Technicians who service atmospheric-pressure CVD belt furnaces must remove the oxide that collects on the floor of the muffle, the furnace's tunnel. They work with the furnace cold. They take out a gas injector, lower a tool through its upright sleeve, and feed it nitrogen carrying moist hydrogen fluoride (HF). The furnace's exhaust draws off the products.

The tool needed is a muffle etch tank with its feed tubes: a hand-carried vessel that stands on the muffle floor and spreads vapour over the patch beneath it.

During etching, two loose furnace strips lie along the sleeve's mouth. Each has two gas holes, which the tool must shut around whatever passes through them. The 70 mm between the strips stays open, under extraction.

After each use the inside is rinsed with water, emptied and dried. Gloved hands must open and close it without tools. Liquid acid must not be left standing in it.

| Item | Target or limit |
|---|---|
| Volume | 40 a year |
| Sleeve opening (given) | 340 x 120 mm |
| Patch covered per placing | at least 270 x 90 mm |
| Flow to each quarter of the patch | 22.5 to 27.5% |
| Strip holes (given) | four, 19.5 mm, on 273 x 98.4 mm centres |
| Strips' upper face (given) | 100 to 180 mm above muffle floor, varies by furnace |
| Hand grip | at least 225 mm above muffle floor |
| Hood above (given) | 370 mm above muffle floor |
| Supply (given) | 1/4 NPT male; 5 to 20 l/min; 0.35 bar gauge at most; 15 to 60 °C |
| Supply connection | at least 200 mm from the sleeve's centre, along its length |
| Hose load on connection | 5 N downward |
| Torque to close the vessel, each fastener | 2 N m at most; must survive 5 N m |
| Mass | 2.5 kg at most |

The designer's answer:

## What the furnace dictates

The sleeve limits the plan of the tank, and the strips' holes offer a way in for gas at four corners, 273 x 98.4 mm apart. The middle is free for hands. The hood and the grip height set the vertical layout, with hands above the strips and gas tubing above the hands.

Most load cases are small. Gas pressure (890 Pa in the tank at 20 l/min, or 28 N on its floor) and the 2.2 kg weight (22 N) hardly matter. Closing a rubber seal by hand does, and so does an over-tightened screw at 5 N m.

## Choices weighed

| Question | Chosen | Alternative, and why it loses |
|---|---|---|
| Gas feed | Four 1/4 in tubes, one per strip hole | One such tube: 20 l/min through a 4.5 mm port is 21 m/s, a 250 Pa jet. A bore of about 9 mm would calm it, but three strip holes would still need plugs |
| Metering | 24 holes of 0.8 mm | 24 holes of 2 mm: a thirty-ninth of the pressure drop, about 23 Pa, hardly more than the feed jets' 16 Pa |
| Access for rinsing | Narrow cover on a frame gasket | A full rubber sheet with only the windows cut out bears on 7,300 mm² instead of 3,050, so it needs about 2.9 N m a screw |
| Carrying | Long clamp screws serve as handles | Low knobs would need separate handles as well |
| Tubing to tank | Finger-tight couplings | All welded: with no free tube ends, the strips could not be threaded onto the tubes, nor the stoppers taken off |
| Tank material | 316L sheet | Fluoropolymer resists liquid acid better, but is some 100 to 400 times less stiff under 2.7 kN of gasket load |

## Even flow through the floor

The tank is 306 x 108 x 12.7 mm, in 1.5 mm sheet. The 24 outlets total 12.1 mm². At 20 l/min the gas leaves them at 333,000 / 12.1 = 27.5 m/s. With a discharge coefficient of 0.7 the drop is 0.5 x 1.15 x (27.5 / 0.7)² = 890 Pa.

Each feed port carries a quarter of the flow at 5.2 m/s, a head of 16 Pa. The holes therefore resist 56 times more than the jets can disturb, at any flow. The cavity's cross-section, 105 x 9.7 mm, is 84 times the outlet area.

Four pressed feet hold the floor 1.5 mm up, so gas escapes on all sides. Each foot has a 0.8 mm drain hole, closed while it stands on a flat floor.

Water in a 0.8 mm hole holds back about 4 x 0.072 / 0.0008 = 360 Pa. With the tank on a flat floor, purging at 20 l/min should clear it; 5 l/min does not.

## A lid closed by its own handles

The cover is 292 x 39 x 2.5 mm. Its solid FKM gasket is a 3 mm thick frame with an eye round each screw, and it lies clear of three 46 x 24 mm rinsing windows.

Each screw enters a boss that passes through the top and the floor. The boss stands 2.5 mm above the top, so the cover lands on metal with the gasket squeezed by 0.5 mm, a sixth.

At roughly 0.9 MPa, 3,050 mm² needs about 680 N a screw. With friction of 0.15 that takes 680 x (0.22 + 0.61 + 0.94) mm = 1.2 N m, for the thread's lead, thread friction and collar friction.

At 5 N m and friction of 0.12 the pull is 3.4 kN. Over the 5/16-18 thread's 33.8 mm² that is 101 MPa, or about 127 MPa with torsion, against a yield of 310 MPa for cold-drawn bar, or 170 MPa where a weld has annealed it. The surplus pull closes between collar, cover and boss and does not bend the sheets.

The rod's shoulder overlaps its collar washer by only 16 mm², which alone would see about 215 MPa. The washer is therefore welded to the rod so that the weld shares the load.

## Couplings that fingers can seal

Each drop tube enters a body and stops on a shoulder. A knurled nut pushes a double-ended sleeve, which drives an O-ring into a 30° cone and so onto the tube. Finger-tight, 0.2 mm remains before the sleeve's flange meets the body. Only friction holds the tubes, so the unit is lifted by its handles, never by the manifold. A hand may still grasp the header and drop the tank: safety against that is missed. A strap from the header to each inner crossbar, undone by hand, must carry the weight within 5 mm of lift, before the O-rings reach the tubes' tapers. Its fastening has to be worked out, since the crossbars stop at whatever angle their threads give, and the header's joints need a load test for it.

## Shutting holes at an unknown height

A PTFE stopper slides on each drop tube, held by an O-ring in its bore. Its 19.05 mm spigot enters the strip hole and its cone closes the edge. It travels about 207 mm between tank and nut. The strips are threaded onto the tubes below the stoppers before the manifold goes on. The stoppers measure 123.8 mm across the unit, wider than the sleeve, so they are kept raised above its mouth while the tank is lowered.

## Manifold and inlet

The inlet meets the middle of the header, the header meets the middle of two branches, and the four paths are equal in length. The inlet tube's long run falls 4.5° toward the supply and passes about 8 mm above one branch, so condensate in that run drains away from the tank.

The hose's 5 N acts 239 mm from the header joint. The tube's section modulus is 18.5 mm³, giving 5 x 239 / 18.5 = 65 MPa in the plain tube. The header is weaker where its port is cut, so the welded joint needs a load test.

## Pieces and how they are made

At 40 a year nothing repays hard tooling.

| Piece | Material | Process and what it asks |
|---|---|---|
| Pan | 316L | Laser cut, folded, corners welded; inside radius one thickness |
| Tank top, cover | 316L | Laser cut; the top's tube seats are counterbored |
| Bosses, bodies, nuts, sleeves | 316L | Turned; seat and bore of the body in one chucking |
| Handle rods, crossbars | 316L | Sawn and turned from stock diameter; rods saddled by milling |
| Drop tubes | 316L | Sawn, faced, tapered for the O-rings |
| Header | 316L | Sawn, coped, drilled |
| Branches, inlet tube | 316L | Bent on one 14.3 mm radius; straights left for the clamp |
| Gasket | FKM, no silica filler | Steel-rule die; burnt FKM gives off HF |
| Stoppers | PTFE | Turned with sharp tools |

Bought: eight 6.07 x 1.78 mm FKM O-rings, four M8 washers, and a 1/4 in compression fitting with a 1/4 NPT female port. The 316L pieces are electropolished, except the sleeves, which are tumbled.

## Order of assembly

1. Weld bosses and drop tubes into the top, from its underside.
2. Add the pan; weld the rim, and the bosses from below.
3. Weld washers and crossbars to the rods.
4. Weld header, branches, inlet tube and coupling bodies in a jig.
5. Clean and finish the weldments; swage on the inlet fitting; put O-rings, sleeves and slack nuts on the coupling bodies.
6. Fit gasket, cover and handles, inner pair first.
7. Fit the stoppers' O-rings, slide the stoppers on, seat the manifold and tighten its nuts.

## Check against the brief

| Target | Verdict |
|---|---|
| 40 a year | Met: no process needs volume tooling |
| Pass a 340 x 120 mm sleeve | Met: tank 306 x 108 mm, stoppers above the mouth |
| Patch 270 x 90 mm | Met for size: flat floor about 300 x 102 mm. The outlets span 262.5 x 66 mm and their gas sweeps the margin as it escapes; even etching there is to be tested |
| Flow per quarter | To be tested; the layout is symmetrical, but the bend above the header may bias it, and so may the tolerance of holes as small as 0.8 mm |
| Shut the strip holes at 100 to 180 mm | Met for height: the cone can close anywhere from 21 to 227 mm. The spigots have only 0.45 mm of play in the holes, so the tubes' spacing must be gauged after welding |
| 70 mm between strips left open | Met: the stoppers stand 73 mm apart, and only the four 9.5 mm rods cross the gap |
| Grip at 225 mm | Met: underside of crossbars at 254 mm |
| Below 370 mm | Met: 331 mm |
| Supply | Thread met; 60 °C missed in a cold furnace without the trap named below; flow, leakage and life in moist HF to be tested |
| Connection 200 mm out | Met: 239 mm |
| Hose load 5 N | To be tested; 65 MPa calculated in the plain inlet tube, but the ported header joint is weaker |
| Closing torque 2 N m | To be tested; 1.2 N m calculated with greased threads. No tool is needed, but the knurled nuts are to be tried in gloves |
| Survive 5 N m | Thread met by calculation; collar and crossbar welds to be tested |
| Mass 2.5 kg | Met as drawn: 2.2 kg, which leaves 0.3 kg for the straps |
| No standing liquid | To be tested. With the tank lifted, the feet's holes open too: at 1 mm the drop at 20 l/min would be about 270 Pa, less than the 290 Pa that water holds back. Outlets and drain holes of 0.8 mm give 270 / 0.8⁴ = 660 Pa against 290 / 0.8 = 360 Pa, so they should blow clear; drying is still to be tested. Condensed acid: missed with a 60 °C supply in a cold furnace until the trap is added |

I accept these trade-offs, except the second, which stays open until the trap is worked out:

- The flat floor does not drain by gravity. The tank is turned over to empty it through the windows, then tipped to each corner while nitrogen blows the rest out through the feet.
- Liquid acid attacks stainless steel quickly, so the furnace must be no colder than the vapour source. A cold furnace fails this with a 60 °C supply, which needs a cooled, drained trap ahead of the hose; its cooling, and the etching speed it costs, have to be worked out.
- Cleaning means lifting off the manifold and giving each handle more than six turns.
- The inlet tube is slender: any hose load above 5 N needs its own support, and the fitting needs two spanners.

The model that follows has neither straps nor trap. Both hold up its release.

design.py (build123d, millimetres) builds the pieces and their assembly, and ends with product, the parts list, where each made piece names the folder of its shop programs. Its other words: bodies: what moves as one, the first standing still; joins: how the copies of a body hold; joints: a tree, each at 0 in the pose drawn; after: joints that move first; holds_by: the pair that keeps a setting, or hand, or load; stops: copies that meet at the end of a range; order: each copy with the way it comes from, and how far; show: about six seconds of the product at work; comes_out: pulls right out; part_of: the larger machine; yearly: how many are made in a year; spec: the ratings, loads, sizes and flows of such a product.

FILE: design.py
"""Muffle etch tank: spreads moist HF vapour over the floor of a CVD belt furnace."""
from math import cos, radians, sin, tan

from build123d import *


# Tank: a folded pan with a flat top welded on its rim
TANK_L, TANK_W, TANK_H = 306, 108, 12.7
SHEET = 1.5
FOLD_R, SEAM_GAP = 1.5, 0.25
GORE = ((3, -0.1), (40, -0.1), (55, 0.9), (72, 1.1), (90, FOLD_R - SEAM_GAP))  # a fold widens with its angle to close the corner
CORNER_R, RIM_R = 1.5, 0.7  # the corner welds are dressed round; the rim weld melts the top's edge round
PAN_H = TANK_H - SHEET
FOOT_D, FOOT_H, FOOT_X, FOOT_Y = 6, 1.5, 139, 40  # pressed dimples keep a gas gap under the outlets
TOP_Z = FOOT_H + TANK_H
OUTLET_D, OUTLET_GRID = 0.8, (37.5, 33, 8, 3)  # pitches and counts; few and small, so that they meter the flow and blow clear
WINDOW_L, WINDOW_W, WINDOW_R = 46, 24, 6  # rinsing windows under the cover
WELD_PLAY = 0.3  # of the bosses in their holes
CUP_D, CUP_DEPTH = 6.45, 0.7  # a counterbore seats and squares each drop tube

# Cover clamp
COVER_L, COVER_W, COVER_T, COVER_R = 292, 39, 2.5, 0.5
GASKET_T, GASKET_LIP = 3, 1.5  # solid FKM, 60 Shore A, no silica filler; drawn at its free thickness
LAND, TIE_W, EYE_D, EYE_BORE, CELL_R = 3, 4, 24, 16.5, 1  # a narrow frame with an eye on each boss, for a light clamp
SQUEEZE = 0.5  # the bosses stop the cover at a sixth of the gasket, about 700 N a handle
COVER_Z = TOP_Z + GASKET_T - SQUEEZE
BOSS_D, SPIGOT_D, BOSS_PROUD = 17, 16, 0.5  # a slight shoulder sets its height; its plain end passes through the floor
SPIGOT_L, BOSS_L = COVER_Z - TOP_Z + SHEET, COVER_Z - FOOT_H + BOSS_PROUD
WASHER_D, WASHER_BORE, WASHER_T = 16, 8.4, 1.6  # ISO 7089 M8, welded to the rod as its collar
SCREW_HOLE = 9
ROD_D, ROD_PITCH = 9.525, 75
TIP_D, TIP_PITCH, ENGAGED = 7.94, 1.411, 9  # 5/16-18 UNC; thread and collar take PFPE grease against galling
RUN_OUT, TIP_CHAMFER = 2.5, 1  # the plain shank centres the washer
TIP_L = ENGAGED + COVER_T + WASHER_T
BAR_L, BAR_CONE, BAR_Z = 55, 3, 259
BAR_ANGLES = (-48, 8, -6, -86)
ROD_Z = COVER_Z + COVER_T + WASHER_T
SADDLE_Z, SADDLE_EAR = BAR_Z - ROD_Z, 2

# Tubing: 1/4 in with a 0.9 wall, ASTM A269
TUBE_D, TUBE_WALL, BEND_R = 6.35, 0.9, 14.3
TUBE_BORE = TUBE_D - 2 * TUBE_WALL
TUBE_X, TUBE_Y = 136.5, 49.2
HEADER_Z, INLET_RISE, INLET_REACH = 304, 25.4, 219
INLET_FALL = 4.5  # degrees: condensate runs back toward the supply
COPE_EAR = 1.2  # a coped end stops this far from the other tube's axis
PORT_D = 4.5
LEAD_D, LEAD_L = 5.5, 1.2  # 20 degree lead-in for the O-rings

# Quick coupling for 1/4 in tube; the body's lengths count from its mouth
NUT_Z, NUT_L, NUT_D, KNURL_D, KNURL_L = 233.5, 13, 15.5, 17.2, 5.5
KNURL_TEETH, KNURL_DEPTH, EDGE = 60, 0.25, 0.4
GLAND_D, GLAND_PITCH, GLAND_L, GLAND_CORE, GLAND_LEAD = 12.7, 0.907, 7.5, 11.8, 0.6  # 1/2-28 UNEF
NUT_FLOOR, NUT_BORE, NUT_TAP = 2.5, 10.1, 9.1  # the bore centres the sleeve by its spare nose
NECK_D, NECK_L, BODY_L = 9.5, 11.5, 28.5
SLIP_D, SOCKET_L, BODY_BORE = 6.6, 9.5, 4.6
RING_BORE, RING_CORD, RING_SQUEEZE = 6.07, 1.78, 0.23  # O-ring AS568-010, with the nut finger-tight
SEAT_D, SEAT_L, SEAT_ANGLE, SEAT_LEAD = 10, 2.4, 30, 0.2  # ends in a cone that wedges the ring onto the tube
SEAT_CONE = (SEAT_D - SLIP_D) / 2 / tan(radians(SEAT_ANGLE))
SLEEVE_D, FLANGE_L, NOSE_D, NOSE_L, NOSE_LEAD = 11.4, 3, 9.9, 2.5, 0.3  # a nose stays in its seat with the nut slack
SLEEVE_L = FLANGE_L + 2 * NOSE_L
TAKE_UP = 0.2  # left to nip the nut up, until the flange stops it at 27% squeeze
BODY_Z = NUT_Z + NUT_FLOOR + FLANGE_L + TAKE_UP
SLEEVE_Z = NUT_Z + NUT_FLOOR - NOSE_L
RING_Z = SLEEVE_Z + SLEEVE_L + RING_CORD * (1 - RING_SQUEEZE) / 2
DROP_Z = TOP_Z - CUP_DEPTH
DROP_L = BODY_Z + SOCKET_L - DROP_Z
LEG_L = HEADER_Z - BODY_Z - BODY_L

# Stopper
PLUG_D, PLUG_L, HEAD_D, HEAD_L, HEAD_R, STOPPER_L = 19.05, 6, 25.4, 2, 1, 12.7
PLUG_BORE, GROOVE_D, GROOVE_W, GROOVE_Z = 6.5, 9.2, 2.3, 4  # an O-ring in the bore seals, and keeps the stopper where it is put
STOPPER_Z = (198, 196, TOP_Z, 187.5)

# Compression fitting, 1/4 in tube to 1/4-18 NPT female; lengths count from the back of its nut
FITTING_L, FITTING_AF, FITTING_HEX_L, FITTING_NECK = 35.8, 19.05, 16.5, 9.5
CAP_L, CAP_AF, CAP_NOSE_D, CAP_NOSE_L, CAP_NOSE_R = 12.7, 14.3, 12.7, 4.5, 1
CAP_THREAD, CAP_PITCH, CAP_FLOOR = 11.11, 1.27, 2.6  # 7/16-20 UNF
NPT_D, NPT_PITCH, NPT_L, FITTING_BORE = 13.72, 1.411, 14, 4.8  # the taper of 1 in 16 is drawn parallel
MOUTH_Z, MOUTH_D, CONE_Z, INSERT_L, FITTING_SLIP = 7.4, 8.4, 10.1, 15.2, 6.45
FERRULE_D, FERRULE_Z = 9.2, 5

ROD_AT = [((i - 1.5) * ROD_PITCH, 0) for i in range(4)]
TUBE_AT = [(x, y) for y in (-TUBE_Y, TUBE_Y) for x in (-TUBE_X, TUBE_X)]
FOOT_AT = [(x, y) for y in (-FOOT_Y, FOOT_Y) for x in (-FOOT_X, FOOT_X)]
WINDOW_AT = [(i * ROD_PITCH, 0) for i in (-1, 0, 1)]
OUTLET_AT = [(p.position.X, p.position.Y) for p in GridLocations(*OUTLET_GRID)]
INLET_END = Location((0, 0, INLET_RISE), (0, 90 + INLET_FALL, 0)) * Location((0, 0, INLET_REACH))
FITTING_AT = Location((0, 0, HEADER_Z)) * INLET_END * Location((0, 0, -INSERT_L))
UP = (Align.CENTER, Align.CENTER, Align.MIN)


def section(*points):
    """Half section of a round piece, from (diameter, z) corners."""
    with BuildSketch(Plane.XZ) as sketch:
        with BuildLine():
            Polyline([(d / 2, z) for d, z in points], close=True)
        make_face()
    return sketch.sketch


def tube_section(plane):
    with BuildSketch(plane) as sketch:
        Circle(TUBE_D / 2)
        Circle(TUBE_BORE / 2, mode=Mode.SUBTRACT)
    return sketch.sketch


def corner_seams():
    """The pan's four weld seams: a vee through the folds, and a slit where the long walls lap the short ones."""
    fold, near, far = FOLD_R + SHEET, FOLD_R - SEAM_GAP / 2, 5 * SHEET
    corner = Vector(TANK_L / 2 - fold, TANK_W / 2 - fold, fold)
    vees = []
    for angle, e in GORE:
        s, c = sin(radians(angle)), cos(radians(angle))
        points = [(near * s, e, -near * c), (far * s, e, -far * c), (e, far * s, -far * c), (e, near * s, -near * c)]
        vees.append(Face(Wire.make_polygon([corner + p for p in points])))
    with BuildPart() as seams:
        loft(vees, ruled=True)
        with Locations(corner + (FOLD_R - SEAM_GAP, FOLD_R - SEAM_GAP, 0)):
            Box(far, SEAM_GAP, PAN_H, align=Align.MIN)
        mirror(about=Plane.XZ)
        mirror(about=Plane.YZ)
    return seams.part


def make_pan():
    """Each foot is also a sump: with the unit lifted, purge gas blows the last rinse water out through its hole."""
    dimple = Cone(FOOT_D / 2, FOOT_D / 2 + FOOT_H, FOOT_H, align=(Align.CENTER, Align.CENTER, Align.MAX))
    with BuildPart() as pan:
        Box(TANK_L, TANK_W, PAN_H, align=UP)
        offset(amount=-SHEET, openings=pan.faces().sort_by(Axis.Z)[-1])
        fillet(pan.edges().group_by(Axis.Z)[1], FOLD_R)
        fillet(pan.edges().group_by(Axis.Z)[0], FOLD_R + SHEET)
        add(corner_seams(), mode=Mode.SUBTRACT)  # drawn as folded, before the weld fills them
        with Locations(FOOT_AT):
            add(dimple)
            with Locations((0, 0, SHEET)):
                add(dimple, mode=Mode.SUBTRACT)
        with BuildSketch():
            RectangleRounded(TANK_L, TANK_W, CORNER_R)
            with Locations(ROD_AT):
                Circle((BOSS_D + WELD_PLAY) / 2, mode=Mode.SUBTRACT)
            with Locations(OUTLET_AT + FOOT_AT):
                Circle(OUTLET_D / 2, mode=Mode.SUBTRACT)
        extrude(amount=PAN_H, both=True, mode=Mode.INTERSECT)
    return pan.part


def make_tank_top():
    with BuildPart() as top:
        with BuildSketch():
            RectangleRounded(TANK_L, TANK_W, CORNER_R)
        extrude(amount=SHEET)
        fillet(top.edges().group_by(Axis.Z)[-1], RIM_R)
        with BuildSketch():
            with Locations(WINDOW_AT):
                RectangleRounded(WINDOW_L, WINDOW_W, WINDOW_R)
            with Locations(ROD_AT):
                Circle((SPIGOT_D + WELD_PLAY) / 2)
        extrude(amount=SHEET, mode=Mode.SUBTRACT)
        with Locations(Plane.XY.offset(SHEET)), Locations(TUBE_AT):
            CounterBoreHole(PORT_D / 2, CUP_D / 2, CUP_DEPTH)
    return top.part


def make_boss():
    """Ties top and floor together and stops the cover, at z = 0. It is tapped through, so the thread drains and can be rinsed."""
    with BuildPart() as boss:
        revolve(section((TIP_D, -BOSS_L), (BOSS_D, -BOSS_L), (BOSS_D, -SPIGOT_L), (SPIGOT_D, -SPIGOT_L), (SPIGOT_D, 0),
                        (TIP_D + 2 * EDGE, 0), (TIP_D, -EDGE)))
    return boss.part


def make_gasket():
    with BuildPart() as gasket:
        with BuildSketch() as frame:
            Rectangle(COVER_L + 2 * GASKET_LIP, COVER_W + 2 * GASKET_LIP)
            Rectangle(COVER_L - 2 * LAND, COVER_W - 2 * LAND, mode=Mode.SUBTRACT)
            with Locations(ROD_AT):
                Rectangle(TIE_W, COVER_W)
                Circle(EYE_D / 2)
            fillet(frame.face().outer_wire().vertices(), COVER_R)
            fillet([corner for cell in frame.face().inner_wires() for corner in cell.vertices() if abs(corner.Y) > TIE_W], CELL_R)
            with Locations(ROD_AT):
                Circle(EYE_BORE / 2, mode=Mode.SUBTRACT)
        extrude(amount=GASKET_T)
    return gasket.part


def make_cover():
    with BuildPart() as cover:
        with BuildSketch():
            RectangleRounded(COVER_L, COVER_W, COVER_R)
            with Locations(ROD_AT):
                Circle(SCREW_HOLE / 2, mode=Mode.SUBTRACT)
        extrude(amount=COVER_T)
    return cover.part


def make_washer():
    with BuildPart() as washer:
        Cylinder(WASHER_D / 2, WASHER_T, align=UP)
        Hole(WASHER_BORE / 2)
    return washer.part


def make_handle_rod():
    """The shoulder that the washer is welded to is at z = 0."""
    top = SADDLE_Z - SADDLE_EAR
    with BuildPart() as rod:
        revolve(section((0, -TIP_L), (TIP_D - 2 * TIP_CHAMFER, -TIP_L), (TIP_D, TIP_CHAMFER - TIP_L), (TIP_D, 0),
                        (ROD_D, 0), (ROD_D, top), (0, top)))
        with Locations((0, 0, SADDLE_Z)):
            Cylinder(ROD_D / 2, BAR_L, rotation=(0, 90, 0), mode=Mode.SUBTRACT)
    return rod.part


def make_crossbar():
    with BuildPart() as bar:
        Cylinder(ROD_D / 2, BAR_L)
        chamfer(bar.edges().filter_by(GeomType.CIRCLE), BAR_CONE)
    return bar.part


def make_drop_tube():
    with BuildPart() as tube:
        revolve(section((TUBE_BORE, 0), (TUBE_D, 0), (TUBE_D, DROP_L - LEAD_L), (LEAD_D, DROP_L), (TUBE_BORE, DROP_L)))
    return tube.part


def make_stopper():
    with BuildPart() as stopper:
        revolve(section((PLUG_BORE, 0), (PLUG_D, 0), (PLUG_D, PLUG_L), (HEAD_D, STOPPER_L - HEAD_L), (HEAD_D, STOPPER_L),
                        (PLUG_BORE, STOPPER_L)))
        with Locations((0, 0, GROOVE_Z)):
            Cylinder(GROOVE_D / 2, GROOVE_W, mode=Mode.SUBTRACT)
        fillet(stopper.faces().sort_by(Axis.Z)[-1].outer_wire().edges(), HEAD_R)
        chamfer(stopper.faces().sort_by(Axis.Z)[0].outer_wire().edges(), EDGE)
    return stopper.part


def make_coupling_body():
    with BuildPart() as body:
        revolve(section((SEAT_D + 2 * SEAT_LEAD, 0), (GLAND_D - 2 * GLAND_LEAD, 0), (GLAND_D, GLAND_LEAD), (GLAND_D, GLAND_L),
                        (NECK_D, GLAND_L), (NECK_D, NECK_L), (TUBE_D, NECK_L), (TUBE_D, BODY_L), (BODY_BORE, BODY_L),
                        (BODY_BORE, SOCKET_L), (SLIP_D, SOCKET_L), (SLIP_D, SEAT_L + SEAT_CONE), (SEAT_D, SEAT_L), (SEAT_D, SEAT_LEAD)))
    return body.part


def make_knurled_nut():
    with BuildPart() as nut:
        revolve(section((NUT_BORE, 0), (KNURL_D - 2 * EDGE, 0), (KNURL_D, EDGE), (KNURL_D, KNURL_L - (KNURL_D - NUT_D) / 2),
                        (NUT_D, KNURL_L), (NUT_D, NUT_L - EDGE), (NUT_D - 2 * EDGE, NUT_L), (GLAND_D, NUT_L),
                        (GLAND_D, NUT_L - NUT_TAP), (GLAND_CORE, NUT_L - NUT_TAP), (GLAND_CORE, NUT_FLOOR), (NUT_BORE, NUT_FLOOR)))
        with BuildSketch():  # straight knurl
            with PolarLocations(KNURL_D / 2, KNURL_TEETH):
                RegularPolygon(KNURL_DEPTH, 4)
        extrude(amount=KNURL_L, mode=Mode.SUBTRACT)
    return nut.part


def make_sleeve():
    """Both ends are alike, so it fits either way up: one nose presses the O-ring into the body's cone, the other lies in the nut."""
    with BuildPart() as sleeve:
        Cylinder(NOSE_D / 2, SLEEVE_L, align=UP)
        Hole(SLIP_D / 2)
        chamfer(sleeve.edges().filter_by(GeomType.CIRCLE), NOSE_LEAD)
        revolve(section((NOSE_D, NOSE_L), (SLEEVE_D, NOSE_L), (SLEEVE_D, NOSE_L + FLANGE_L), (NOSE_D, NOSE_L + FLANGE_L)))
    return sleeve.part


def make_o_ring():
    with BuildPart() as ring:
        Torus((RING_BORE + RING_CORD) / 2, RING_CORD / 2)
    return ring.part


def make_branch():
    with BuildPart() as branch:
        with BuildLine(Plane.YZ) as path:
            FilletPolyline((-TUBE_Y, -LEG_L), (-TUBE_Y, 0), (TUBE_Y, 0), (TUBE_Y, -LEG_L), radius=BEND_R)
        sweep(tube_section(Plane(origin=(0, -TUBE_Y, -LEG_L))), path.line)
        with BuildSketch(Plane.YZ):
            Circle(PORT_D / 2)
        extrude(amount=TUBE_D, mode=Mode.SUBTRACT)
    return branch.part


def make_header():
    with BuildPart() as header:
        extrude(tube_section(Plane.YZ), TUBE_X - COPE_EAR, both=True)
        with Locations((-TUBE_X, 0), (TUBE_X, 0)):
            Cylinder(TUBE_D / 2, 2 * TUBE_D, rotation=(90, 0, 0), mode=Mode.SUBTRACT)
        Cylinder(PORT_D / 2, TUBE_D, align=UP, mode=Mode.SUBTRACT)
    return header.part


def make_inlet_tube():
    """The origin lies on the header's axis."""
    with BuildPart() as inlet:
        with BuildLine() as path:
            FilletPolyline((0, 0, COPE_EAR), (0, 0, INLET_RISE), INLET_END.position, radius=BEND_R)
        sweep(tube_section(Plane.XY.offset(COPE_EAR)), path.line)
        Cylinder(TUBE_D / 2, 2 * TUBE_D, rotation=(0, 90, 0), mode=Mode.SUBTRACT)
    return inlet.part


def hexagon(across, z0, z1):
    """A spanner hexagon with its corners turned off at 30 degrees."""
    drop = across / 4 * tan(radians(30))
    with BuildPart() as prism:
        with BuildSketch(Plane.XY.offset(z0)):
            RegularPolygon(across / 2, 6, major_radius=False)
        extrude(amount=z1 - z0)
        revolve(section((0, z0), (across - EDGE, z0), (1.5 * across, z0 + drop), (1.5 * across, z1 - drop),
                        (across - EDGE, z1), (0, z1)), mode=Mode.INTERSECT)
    return prism.part


def make_fitting_body():
    shoulder, port = FITTING_L - FITTING_HEX_L, FITTING_L - NPT_L
    with BuildPart() as body:
        add(hexagon(FITTING_AF, shoulder, FITTING_L))
        revolve(section((0, MOUTH_Z), (CAP_THREAD, MOUTH_Z), (CAP_THREAD, INSERT_L), (FITTING_NECK, INSERT_L + 1),
                        (FITTING_NECK, shoulder), (0, shoulder)))
        revolve(section((0, MOUTH_Z), (MOUTH_D, MOUTH_Z), (FITTING_SLIP, CONE_Z), (FITTING_SLIP, INSERT_L), (FITTING_BORE, INSERT_L),
                        (FITTING_BORE, port), (NPT_D, port), (NPT_D, FITTING_L), (0, FITTING_L)), mode=Mode.SUBTRACT)
    return body.part


def make_fitting_nut():
    with BuildPart() as nut:
        Cylinder(CAP_NOSE_D / 2, CAP_NOSE_L, align=UP)
        fillet(nut.edges().group_by(Axis.Z)[0], CAP_NOSE_R)
        add(hexagon(CAP_AF, CAP_NOSE_L, CAP_L))
        with Locations((0, 0, CAP_L)):
            CounterBoreHole(FITTING_SLIP / 2, CAP_THREAD / 2, CAP_L - CAP_FLOOR)
    return nut.part


def make_front_ferrule():
    with BuildPart() as ferrule:
        revolve(section((TUBE_D, FERRULE_Z), (FERRULE_D, FERRULE_Z), (FERRULE_D, MOUTH_Z - 1), (MOUTH_D, MOUTH_Z),
                        (FITTING_SLIP, CONE_Z), (TUBE_D, CONE_Z)))
    return ferrule.part


def make_back_ferrule():
    with BuildPart() as ferrule:
        revolve(section((TUBE_D, CAP_FLOOR), (FERRULE_D, CAP_FLOOR), (FERRULE_D, FERRULE_Z), (TUBE_D, FERRULE_Z)))
    return ferrule.part


if __name__ == "__main__":
    boss, washer, rod, bar = make_boss(), make_washer(), make_handle_rod(), make_crossbar()
    tube, stopper, branch = make_drop_tube(), make_stopper(), make_branch()
    body, nut, sleeve, ring = make_coupling_body(), make_knurled_nut(), make_sleeve(), make_o_ring()
    handles = [Location((x, y, ROD_Z), (0, 0, angle)) for (x, y), angle in zip(ROD_AT, BAR_ANGLES)]
    assembly = Compound(children=[
        Location((0, 0, FOOT_H)) * make_pan(),  # Pan-1
        Location((0, 0, TOP_Z - SHEET)) * make_tank_top(),  # Tank top-1
        *[Location((x, y, COVER_Z)) * boss for x, y in ROD_AT],  # Boss
        *[Location((x, y, DROP_Z)) * tube for x, y in TUBE_AT],  # Drop tube
        Location((0, 0, TOP_Z)) * make_gasket(),  # Gasket-1
        Location((0, 0, COVER_Z)) * make_cover(),  # Cover-1
        *[Location((x, y, COVER_Z + COVER_T)) * washer for x, y in ROD_AT],  # Washer
        *[place * rod for place in handles],  # Handle rod
        *[place * Location((0, 0, SADDLE_Z), (0, 90, 0)) * bar for place in handles],  # Crossbar
        *[Location((x, y, z)) * stopper for (x, y), z in zip(TUBE_AT, STOPPER_Z)],  # Stopper
        *[Location((x, y, NUT_Z)) * nut for x, y in TUBE_AT],  # Knurled nut
        *[Location((x, y, SLEEVE_Z)) * sleeve for x, y in TUBE_AT],  # Sleeve
        *[Location((x, y, RING_Z)) * ring for x, y in TUBE_AT],  # O-ring
        *[Location((x, y, z + GROOVE_Z)) * ring for (x, y), z in zip(TUBE_AT, STOPPER_Z)],  # Stopper O-ring
        *[Location((x, y, BODY_Z)) * body for x, y in TUBE_AT],  # Coupling body
        Location((-TUBE_X, 0, HEADER_Z)) * branch,  # Branch-1
        Location((TUBE_X, 0, HEADER_Z), (0, 0, 180)) * branch,  # Branch-2
        Location((0, 0, HEADER_Z)) * make_header(),  # Header-1
        Location((0, 0, HEADER_Z)) * make_inlet_tube(),  # Inlet tube-1
        FITTING_AT * make_fitting_body(),  # Fitting body-1
        FITTING_AT * make_fitting_nut(),  # Fitting nut-1
        FITTING_AT * make_front_ferrule(),  # Front ferrule-1
        FITTING_AT * make_back_ferrule(),  # Back ferrule-1
    ])

FOUR = (1, 2, 3, 4)
STEEL, Z, DOWN = "stainless steel 316L", [0, 0, 1], [0, 0, -1]
HANDLES_OUT = {f"handle {i}": 360 * ENGAGED / TIP_PITCH for i in FOUR}
NUTS_SLACK = {f"nut {i}": 540 for i in FOUR}
NIPPED = -360 * TAKE_UP / GLAND_PITCH
LIFT_OFF = BODY_Z + SOCKET_L - NUT_Z + 3  # until the slack nuts are clear of the tube ends
SUPPLY_BAR, LID_Z = 0.35, 130
FITTING = {"bought": "compression fitting, female connector 1/4 in tube x 1/4 NPT, two ferrules, 316",
           "material": "stainless steel 316", "finish": "stainless steel"}
RING = {"bought": f"ORING {RING_BORE}x{RING_CORD}", "material": "rubber FKM", "finish": "black rubber"}
FITTING_COPIES = ["Fitting body-1", "Fitting nut-1", "Front ferrule-1", "Back ferrule-1"]


def each(name):
    return [f"{name}-{i}" for i in FOUR]


def steel(folder, **more):
    return {"folder": folder, "material": STEEL, "finish": "stainless steel", **more}


def thread(male, d, pitch, z0, z1):
    return {"male": male, "d": d, "pitch": pitch, "from": [0, 0, z0], "to": [0, 0, z1]}


product = {
    "name": "Muffle etch tank and tube assembly",
    "yearly": 40,
    "pieces": {
        "Pan": steel("pan"),
        "Tank top": steel("tank_top"),
        "Boss": steel("boss", threads=[thread(False, TIP_D, TIP_PITCH, 0, -BOSS_L)]),
        "Drop tube": steel("drop_tube"),
        "Gasket": {"folder": "gasket", "material": "rubber FKM", "finish": "black rubber"},
        "Cover": steel("cover"),
        "Washer": {"bought": "ISO7089 M8", "material": "stainless steel 316", "finish": "stainless steel"},
        "Handle rod": steel("handle_rod", threads=[thread(True, TIP_D, TIP_PITCH, -TIP_L, -RUN_OUT)]),
        "Crossbar": steel("crossbar"),
        "Stopper": {"folder": "stopper", "material": "PTFE", "finish": "white plastic"},
        "Knurled nut": steel("knurled_nut", threads=[thread(False, GLAND_D, GLAND_PITCH, NUT_L, NUT_L - NUT_TAP)]),
        "Sleeve": steel("sleeve"),
        "O-ring": RING,
        "Stopper O-ring": RING,
        "Coupling body": steel("coupling_body", threads=[thread(True, GLAND_D, GLAND_PITCH, 0, GLAND_L)]),
        "Branch": steel("branch"),
        "Header": steel("header"),
        "Inlet tube": steel("inlet_tube"),
        "Fitting body": {**FITTING, "threads": [thread(True, CAP_THREAD, CAP_PITCH, MOUTH_Z, INSERT_L),
                                                thread(False, NPT_D, NPT_PITCH, FITTING_L, FITTING_L - NPT_L)]},
        "Fitting nut": {**FITTING, "threads": [thread(False, CAP_THREAD, CAP_PITCH, CAP_L, CAP_FLOOR)]},
        "Front ferrule": FITTING,
        "Back ferrule": FITTING,
    },
    "bodies": {
        "tank": ["Pan-1", "Tank top-1", "Gasket-1", *each("Boss"), *each("Drop tube")],
        "cover": ["Cover-1"],
        "manifold": ["Header-1", "Branch-1", "Branch-2", "Inlet tube-1", *FITTING_COPIES, *each("Coupling body"), *each("O-ring")],
        **{f"handle {i}": [f"Handle rod-{i}", f"Crossbar-{i}", f"Washer-{i}"] for i in FOUR},
        **{f"nut {i}": [f"Knurled nut-{i}", f"Sleeve-{i}"] for i in FOUR},  # a sleeve rides on its nut and needn't turn
        **{f"stopper {i}": [f"Stopper-{i}", f"Stopper O-ring-{i}"] for i in FOUR},
    },
    "joins": [  # all welds are TIG, backed with argon; the coupling stubs are orbital butt welds
        ["Pan-1", "Tank top-1", "weld"],  # the pan's own four corners are welded too
        ["Gasket-1", "Tank top-1", "rests"],  # round the bosses, until the cover clamps it
        *[[boss, "Tank top-1", "weld"] for boss in each("Boss")],  # from inside, melting the shoulder: the gasket's face has no bead
        *[[boss, "Pan-1", "weld"] for boss in each("Boss")],  # from below, right through the sheet: no lap lies on the floor
        *[[tube, "Tank top-1", "weld"] for tube in each("Drop tube")],  # fused flush round the bore, from inside; a jig holds the tips
        *[[f"{name}-{i}", f"Handle rod-{i}", "weld"] for name in ("Crossbar", "Washer") for i in FOUR],
        *[[tube, "Header-1", "weld"] for tube in ("Branch-1", "Branch-2", "Inlet tube-1")],
        *[[f"Coupling body-{i}", f"Branch-{2 - i % 2}", "weld"] for i in FOUR],
        *[[ferrule, "Inlet tube-1", "crimp"] for ferrule in ("Front ferrule-1", "Back ferrule-1")],  # swaged on by their nut
    ],
    "joints": [
        *[{"name": f"handle {i}", "type": "screw", "on": "tank", "moves": f"handle {i}", "at": [x, y, COVER_Z], "axis": Z,
           "pitch": TIP_PITCH, "range": [0, HANDLES_OUT[f"handle {i}"]], "comes_out": True}
          for i, (x, y) in zip(FOUR, ROD_AT)],
        {"name": "cover", "type": "slide", "on": "tank", "moves": "cover", "at": [0, 0, COVER_Z], "axis": Z, "range": [0, ENGAGED],
         "comes_out": True, "holds_by": "hand", "after": HANDLES_OUT},  # with the rods pulled out, it is taken right away
        {"name": "manifold", "type": "slide", "on": "tank", "moves": "manifold", "at": [0, 0, BODY_Z], "axis": Z, "range": [0, LIFT_OFF],
         "comes_out": True, "holds_by": "hand", "after": NUTS_SLACK},  # with the nuts tight, the O-rings grip the tubes
        *[{"name": f"nut {i}", "type": "screw", "on": "manifold", "moves": f"nut {i}", "at": [x, y, BODY_Z], "axis": DOWN,
           "pitch": GLAND_PITCH, "range": [NIPPED, 360 * GLAND_L / GLAND_PITCH], "comes_out": True} for i, (x, y) in zip(FOUR, TUBE_AT)],
        *[{"name": f"stopper {i}", "type": "slide", "on": "tank", "moves": f"stopper {i}", "at": [x, y, z], "axis": Z,
           "range": [TOP_Z - z, NUT_Z - STOPPER_L - z], "holds_by": [f"Stopper O-ring-{i}", f"Drop tube-{i}"]}
          for i, (x, y), z in zip(FOUR, TUBE_AT, STOPPER_Z)],  # a stopper can also turn on its tube
    ],
    "stops": [
        *[{"joint": f"stopper {i}", "at": TOP_Z - z, "between": [f"Stopper-{i}", "Tank top-1"]} for i, z in zip(FOUR, STOPPER_Z)],
        *[{"joint": f"stopper {i}", "at": NUT_Z - STOPPER_L - z, "between": [f"Stopper-{i}", f"Knurled nut-{i}"]}
          for i, z in zip(FOUR, STOPPER_Z)],
        *[{"joint": f"handle {i}", "at": 0, "between": [f"Washer-{i}", "Cover-1"]} for i in FOUR],
        *[{"joint": f"nut {i}", "at": NIPPED, "between": [f"Sleeve-{i}", f"Coupling body-{i}"]} for i in FOUR],
        {"joint": "cover", "at": 0, "between": ["Cover-1", "Boss-1"]},
        {"joint": "manifold", "at": 0, "between": ["Coupling body-1", "Drop tube-1"]},
    ],
    "order": [
        {"put": ["Tank top-1"]},
        {"put": each("Boss"), "from": DOWN, "travel": 20},
        {"put": each("Drop tube"), "from": Z, "travel": 20},
        {"put": ["Pan-1"], "from": DOWN, "travel": 20},
        *[{"group": f"handle {i}", "steps": [{"put": [f"Handle rod-{i}"]}, {"put": [f"Washer-{i}"], "from": DOWN, "travel": 20},
                                             {"put": [f"Crossbar-{i}"], "from": Z, "travel": 20}]} for i in FOUR],
        {"group": "manifold", "steps": [
            {"put": ["Header-1"]},
            {"put": ["Branch-1"], "from": [-1, 0, 0], "travel": 20},
            {"put": ["Branch-2"], "from": [1, 0, 0], "travel": 20},
            {"put": ["Inlet tube-1"], "from": Z, "travel": 20},
            {"put": each("Coupling body"), "from": DOWN, "travel": 20},
            {"put": FITTING_COPIES, "from": list(FITTING_AT.z_axis.direction), "travel": 30},
            *[{"put": each(name), "from": DOWN, "travel": 20} for name in ("O-ring", "Sleeve", "Knurled nut")]]},
        *[{"put": copies, "from": Z, "travel": 250} for copies in (["Gasket-1"], ["Cover-1"])],
        *[{"put": [f"@handle {i}"], "from": Z, "travel": 250} for i in (2, 3, 1, 4)],
        *[{"group": f"stopper {i}", "steps": [{"put": [f"Stopper-{i}"]}, {"put": [f"Stopper O-ring-{i}"], "from": DOWN, "travel": 10}]}
          for i in FOUR],  # the ring is folded into its groove
        *[{"put": [f"@stopper {i}"], "from": Z, "travel": 250} for i in FOUR],
        {"put": ["@manifold"], "from": Z, "travel": 80},  # it goes on with slack nuts, which are tightened last
    ],
    "show": [
        {"move": {**HANDLES_OUT, **NUTS_SLACK}, "seconds": 1.6},
        {"move": {"cover": ENGAGED, "manifold": LIFT_OFF}, "seconds": 0.7},
        {"move": {"cover": 0, "manifold": 0}, "seconds": 0.7},
        {"move": dict.fromkeys([*HANDLES_OUT, *NUTS_SLACK], 0), "seconds": 1.6},
        {"move": {f"stopper {i}": LID_Z - z for i, z in zip(FOUR, STOPPER_Z)}, "seconds": 1.6},
    ],
    "part_of": "atmospheric pressure CVD belt furnace",
    "spec": {
        "mates": [["Fitting body-1", "NPT 1/4"], ["Pan-1", "muffle floor"], *[[stopper, "furnace lid hole"] for stopper in each("Stopper")],
                  *[[f"Knurled nut-{i}", "quick coupling 6.35", [x, y, NUT_Z], DOWN] for i, (x, y) in zip(FOUR, TUBE_AT)],
                  *[[f"Drop tube-{i}", "tube 6.35", [x, y, DROP_Z + DROP_L], Z] for i, (x, y) in zip(FOUR, TUBE_AT)]],
        "wetted": [*FITTING_COPIES[::2], "Inlet tube-1", "Header-1", "Branch-1", "Branch-2", *each("Coupling body"), *each("O-ring"),
                   *each("Drop tube"), "Pan-1", "Tank top-1", *each("Boss"), "Gasket-1", "Cover-1", *each("Washer"),
                   *each("Handle rod"), *each("Stopper"), *each("Stopper O-ring")],
        "meets": ["HF"], "bar": SUPPLY_BAR, "range_c": [15, 60], "grams": 2200,
        "flows": [{"of": "nitrogen with HF vapour", "bar": SUPPLY_BAR, "bore": OUTLET_D,
                   "in": list((FITTING_AT * Location((0, 0, FITTING_L - 2))).position),
                   "out": [*OUTLET_AT[0], FOOT_H + SHEET / 2]}],
        "loads": [{"joint": "handle 2", "newton_metres": 5}],  # a hand's full torque; 1.2 N m shuts the cover
    },
}
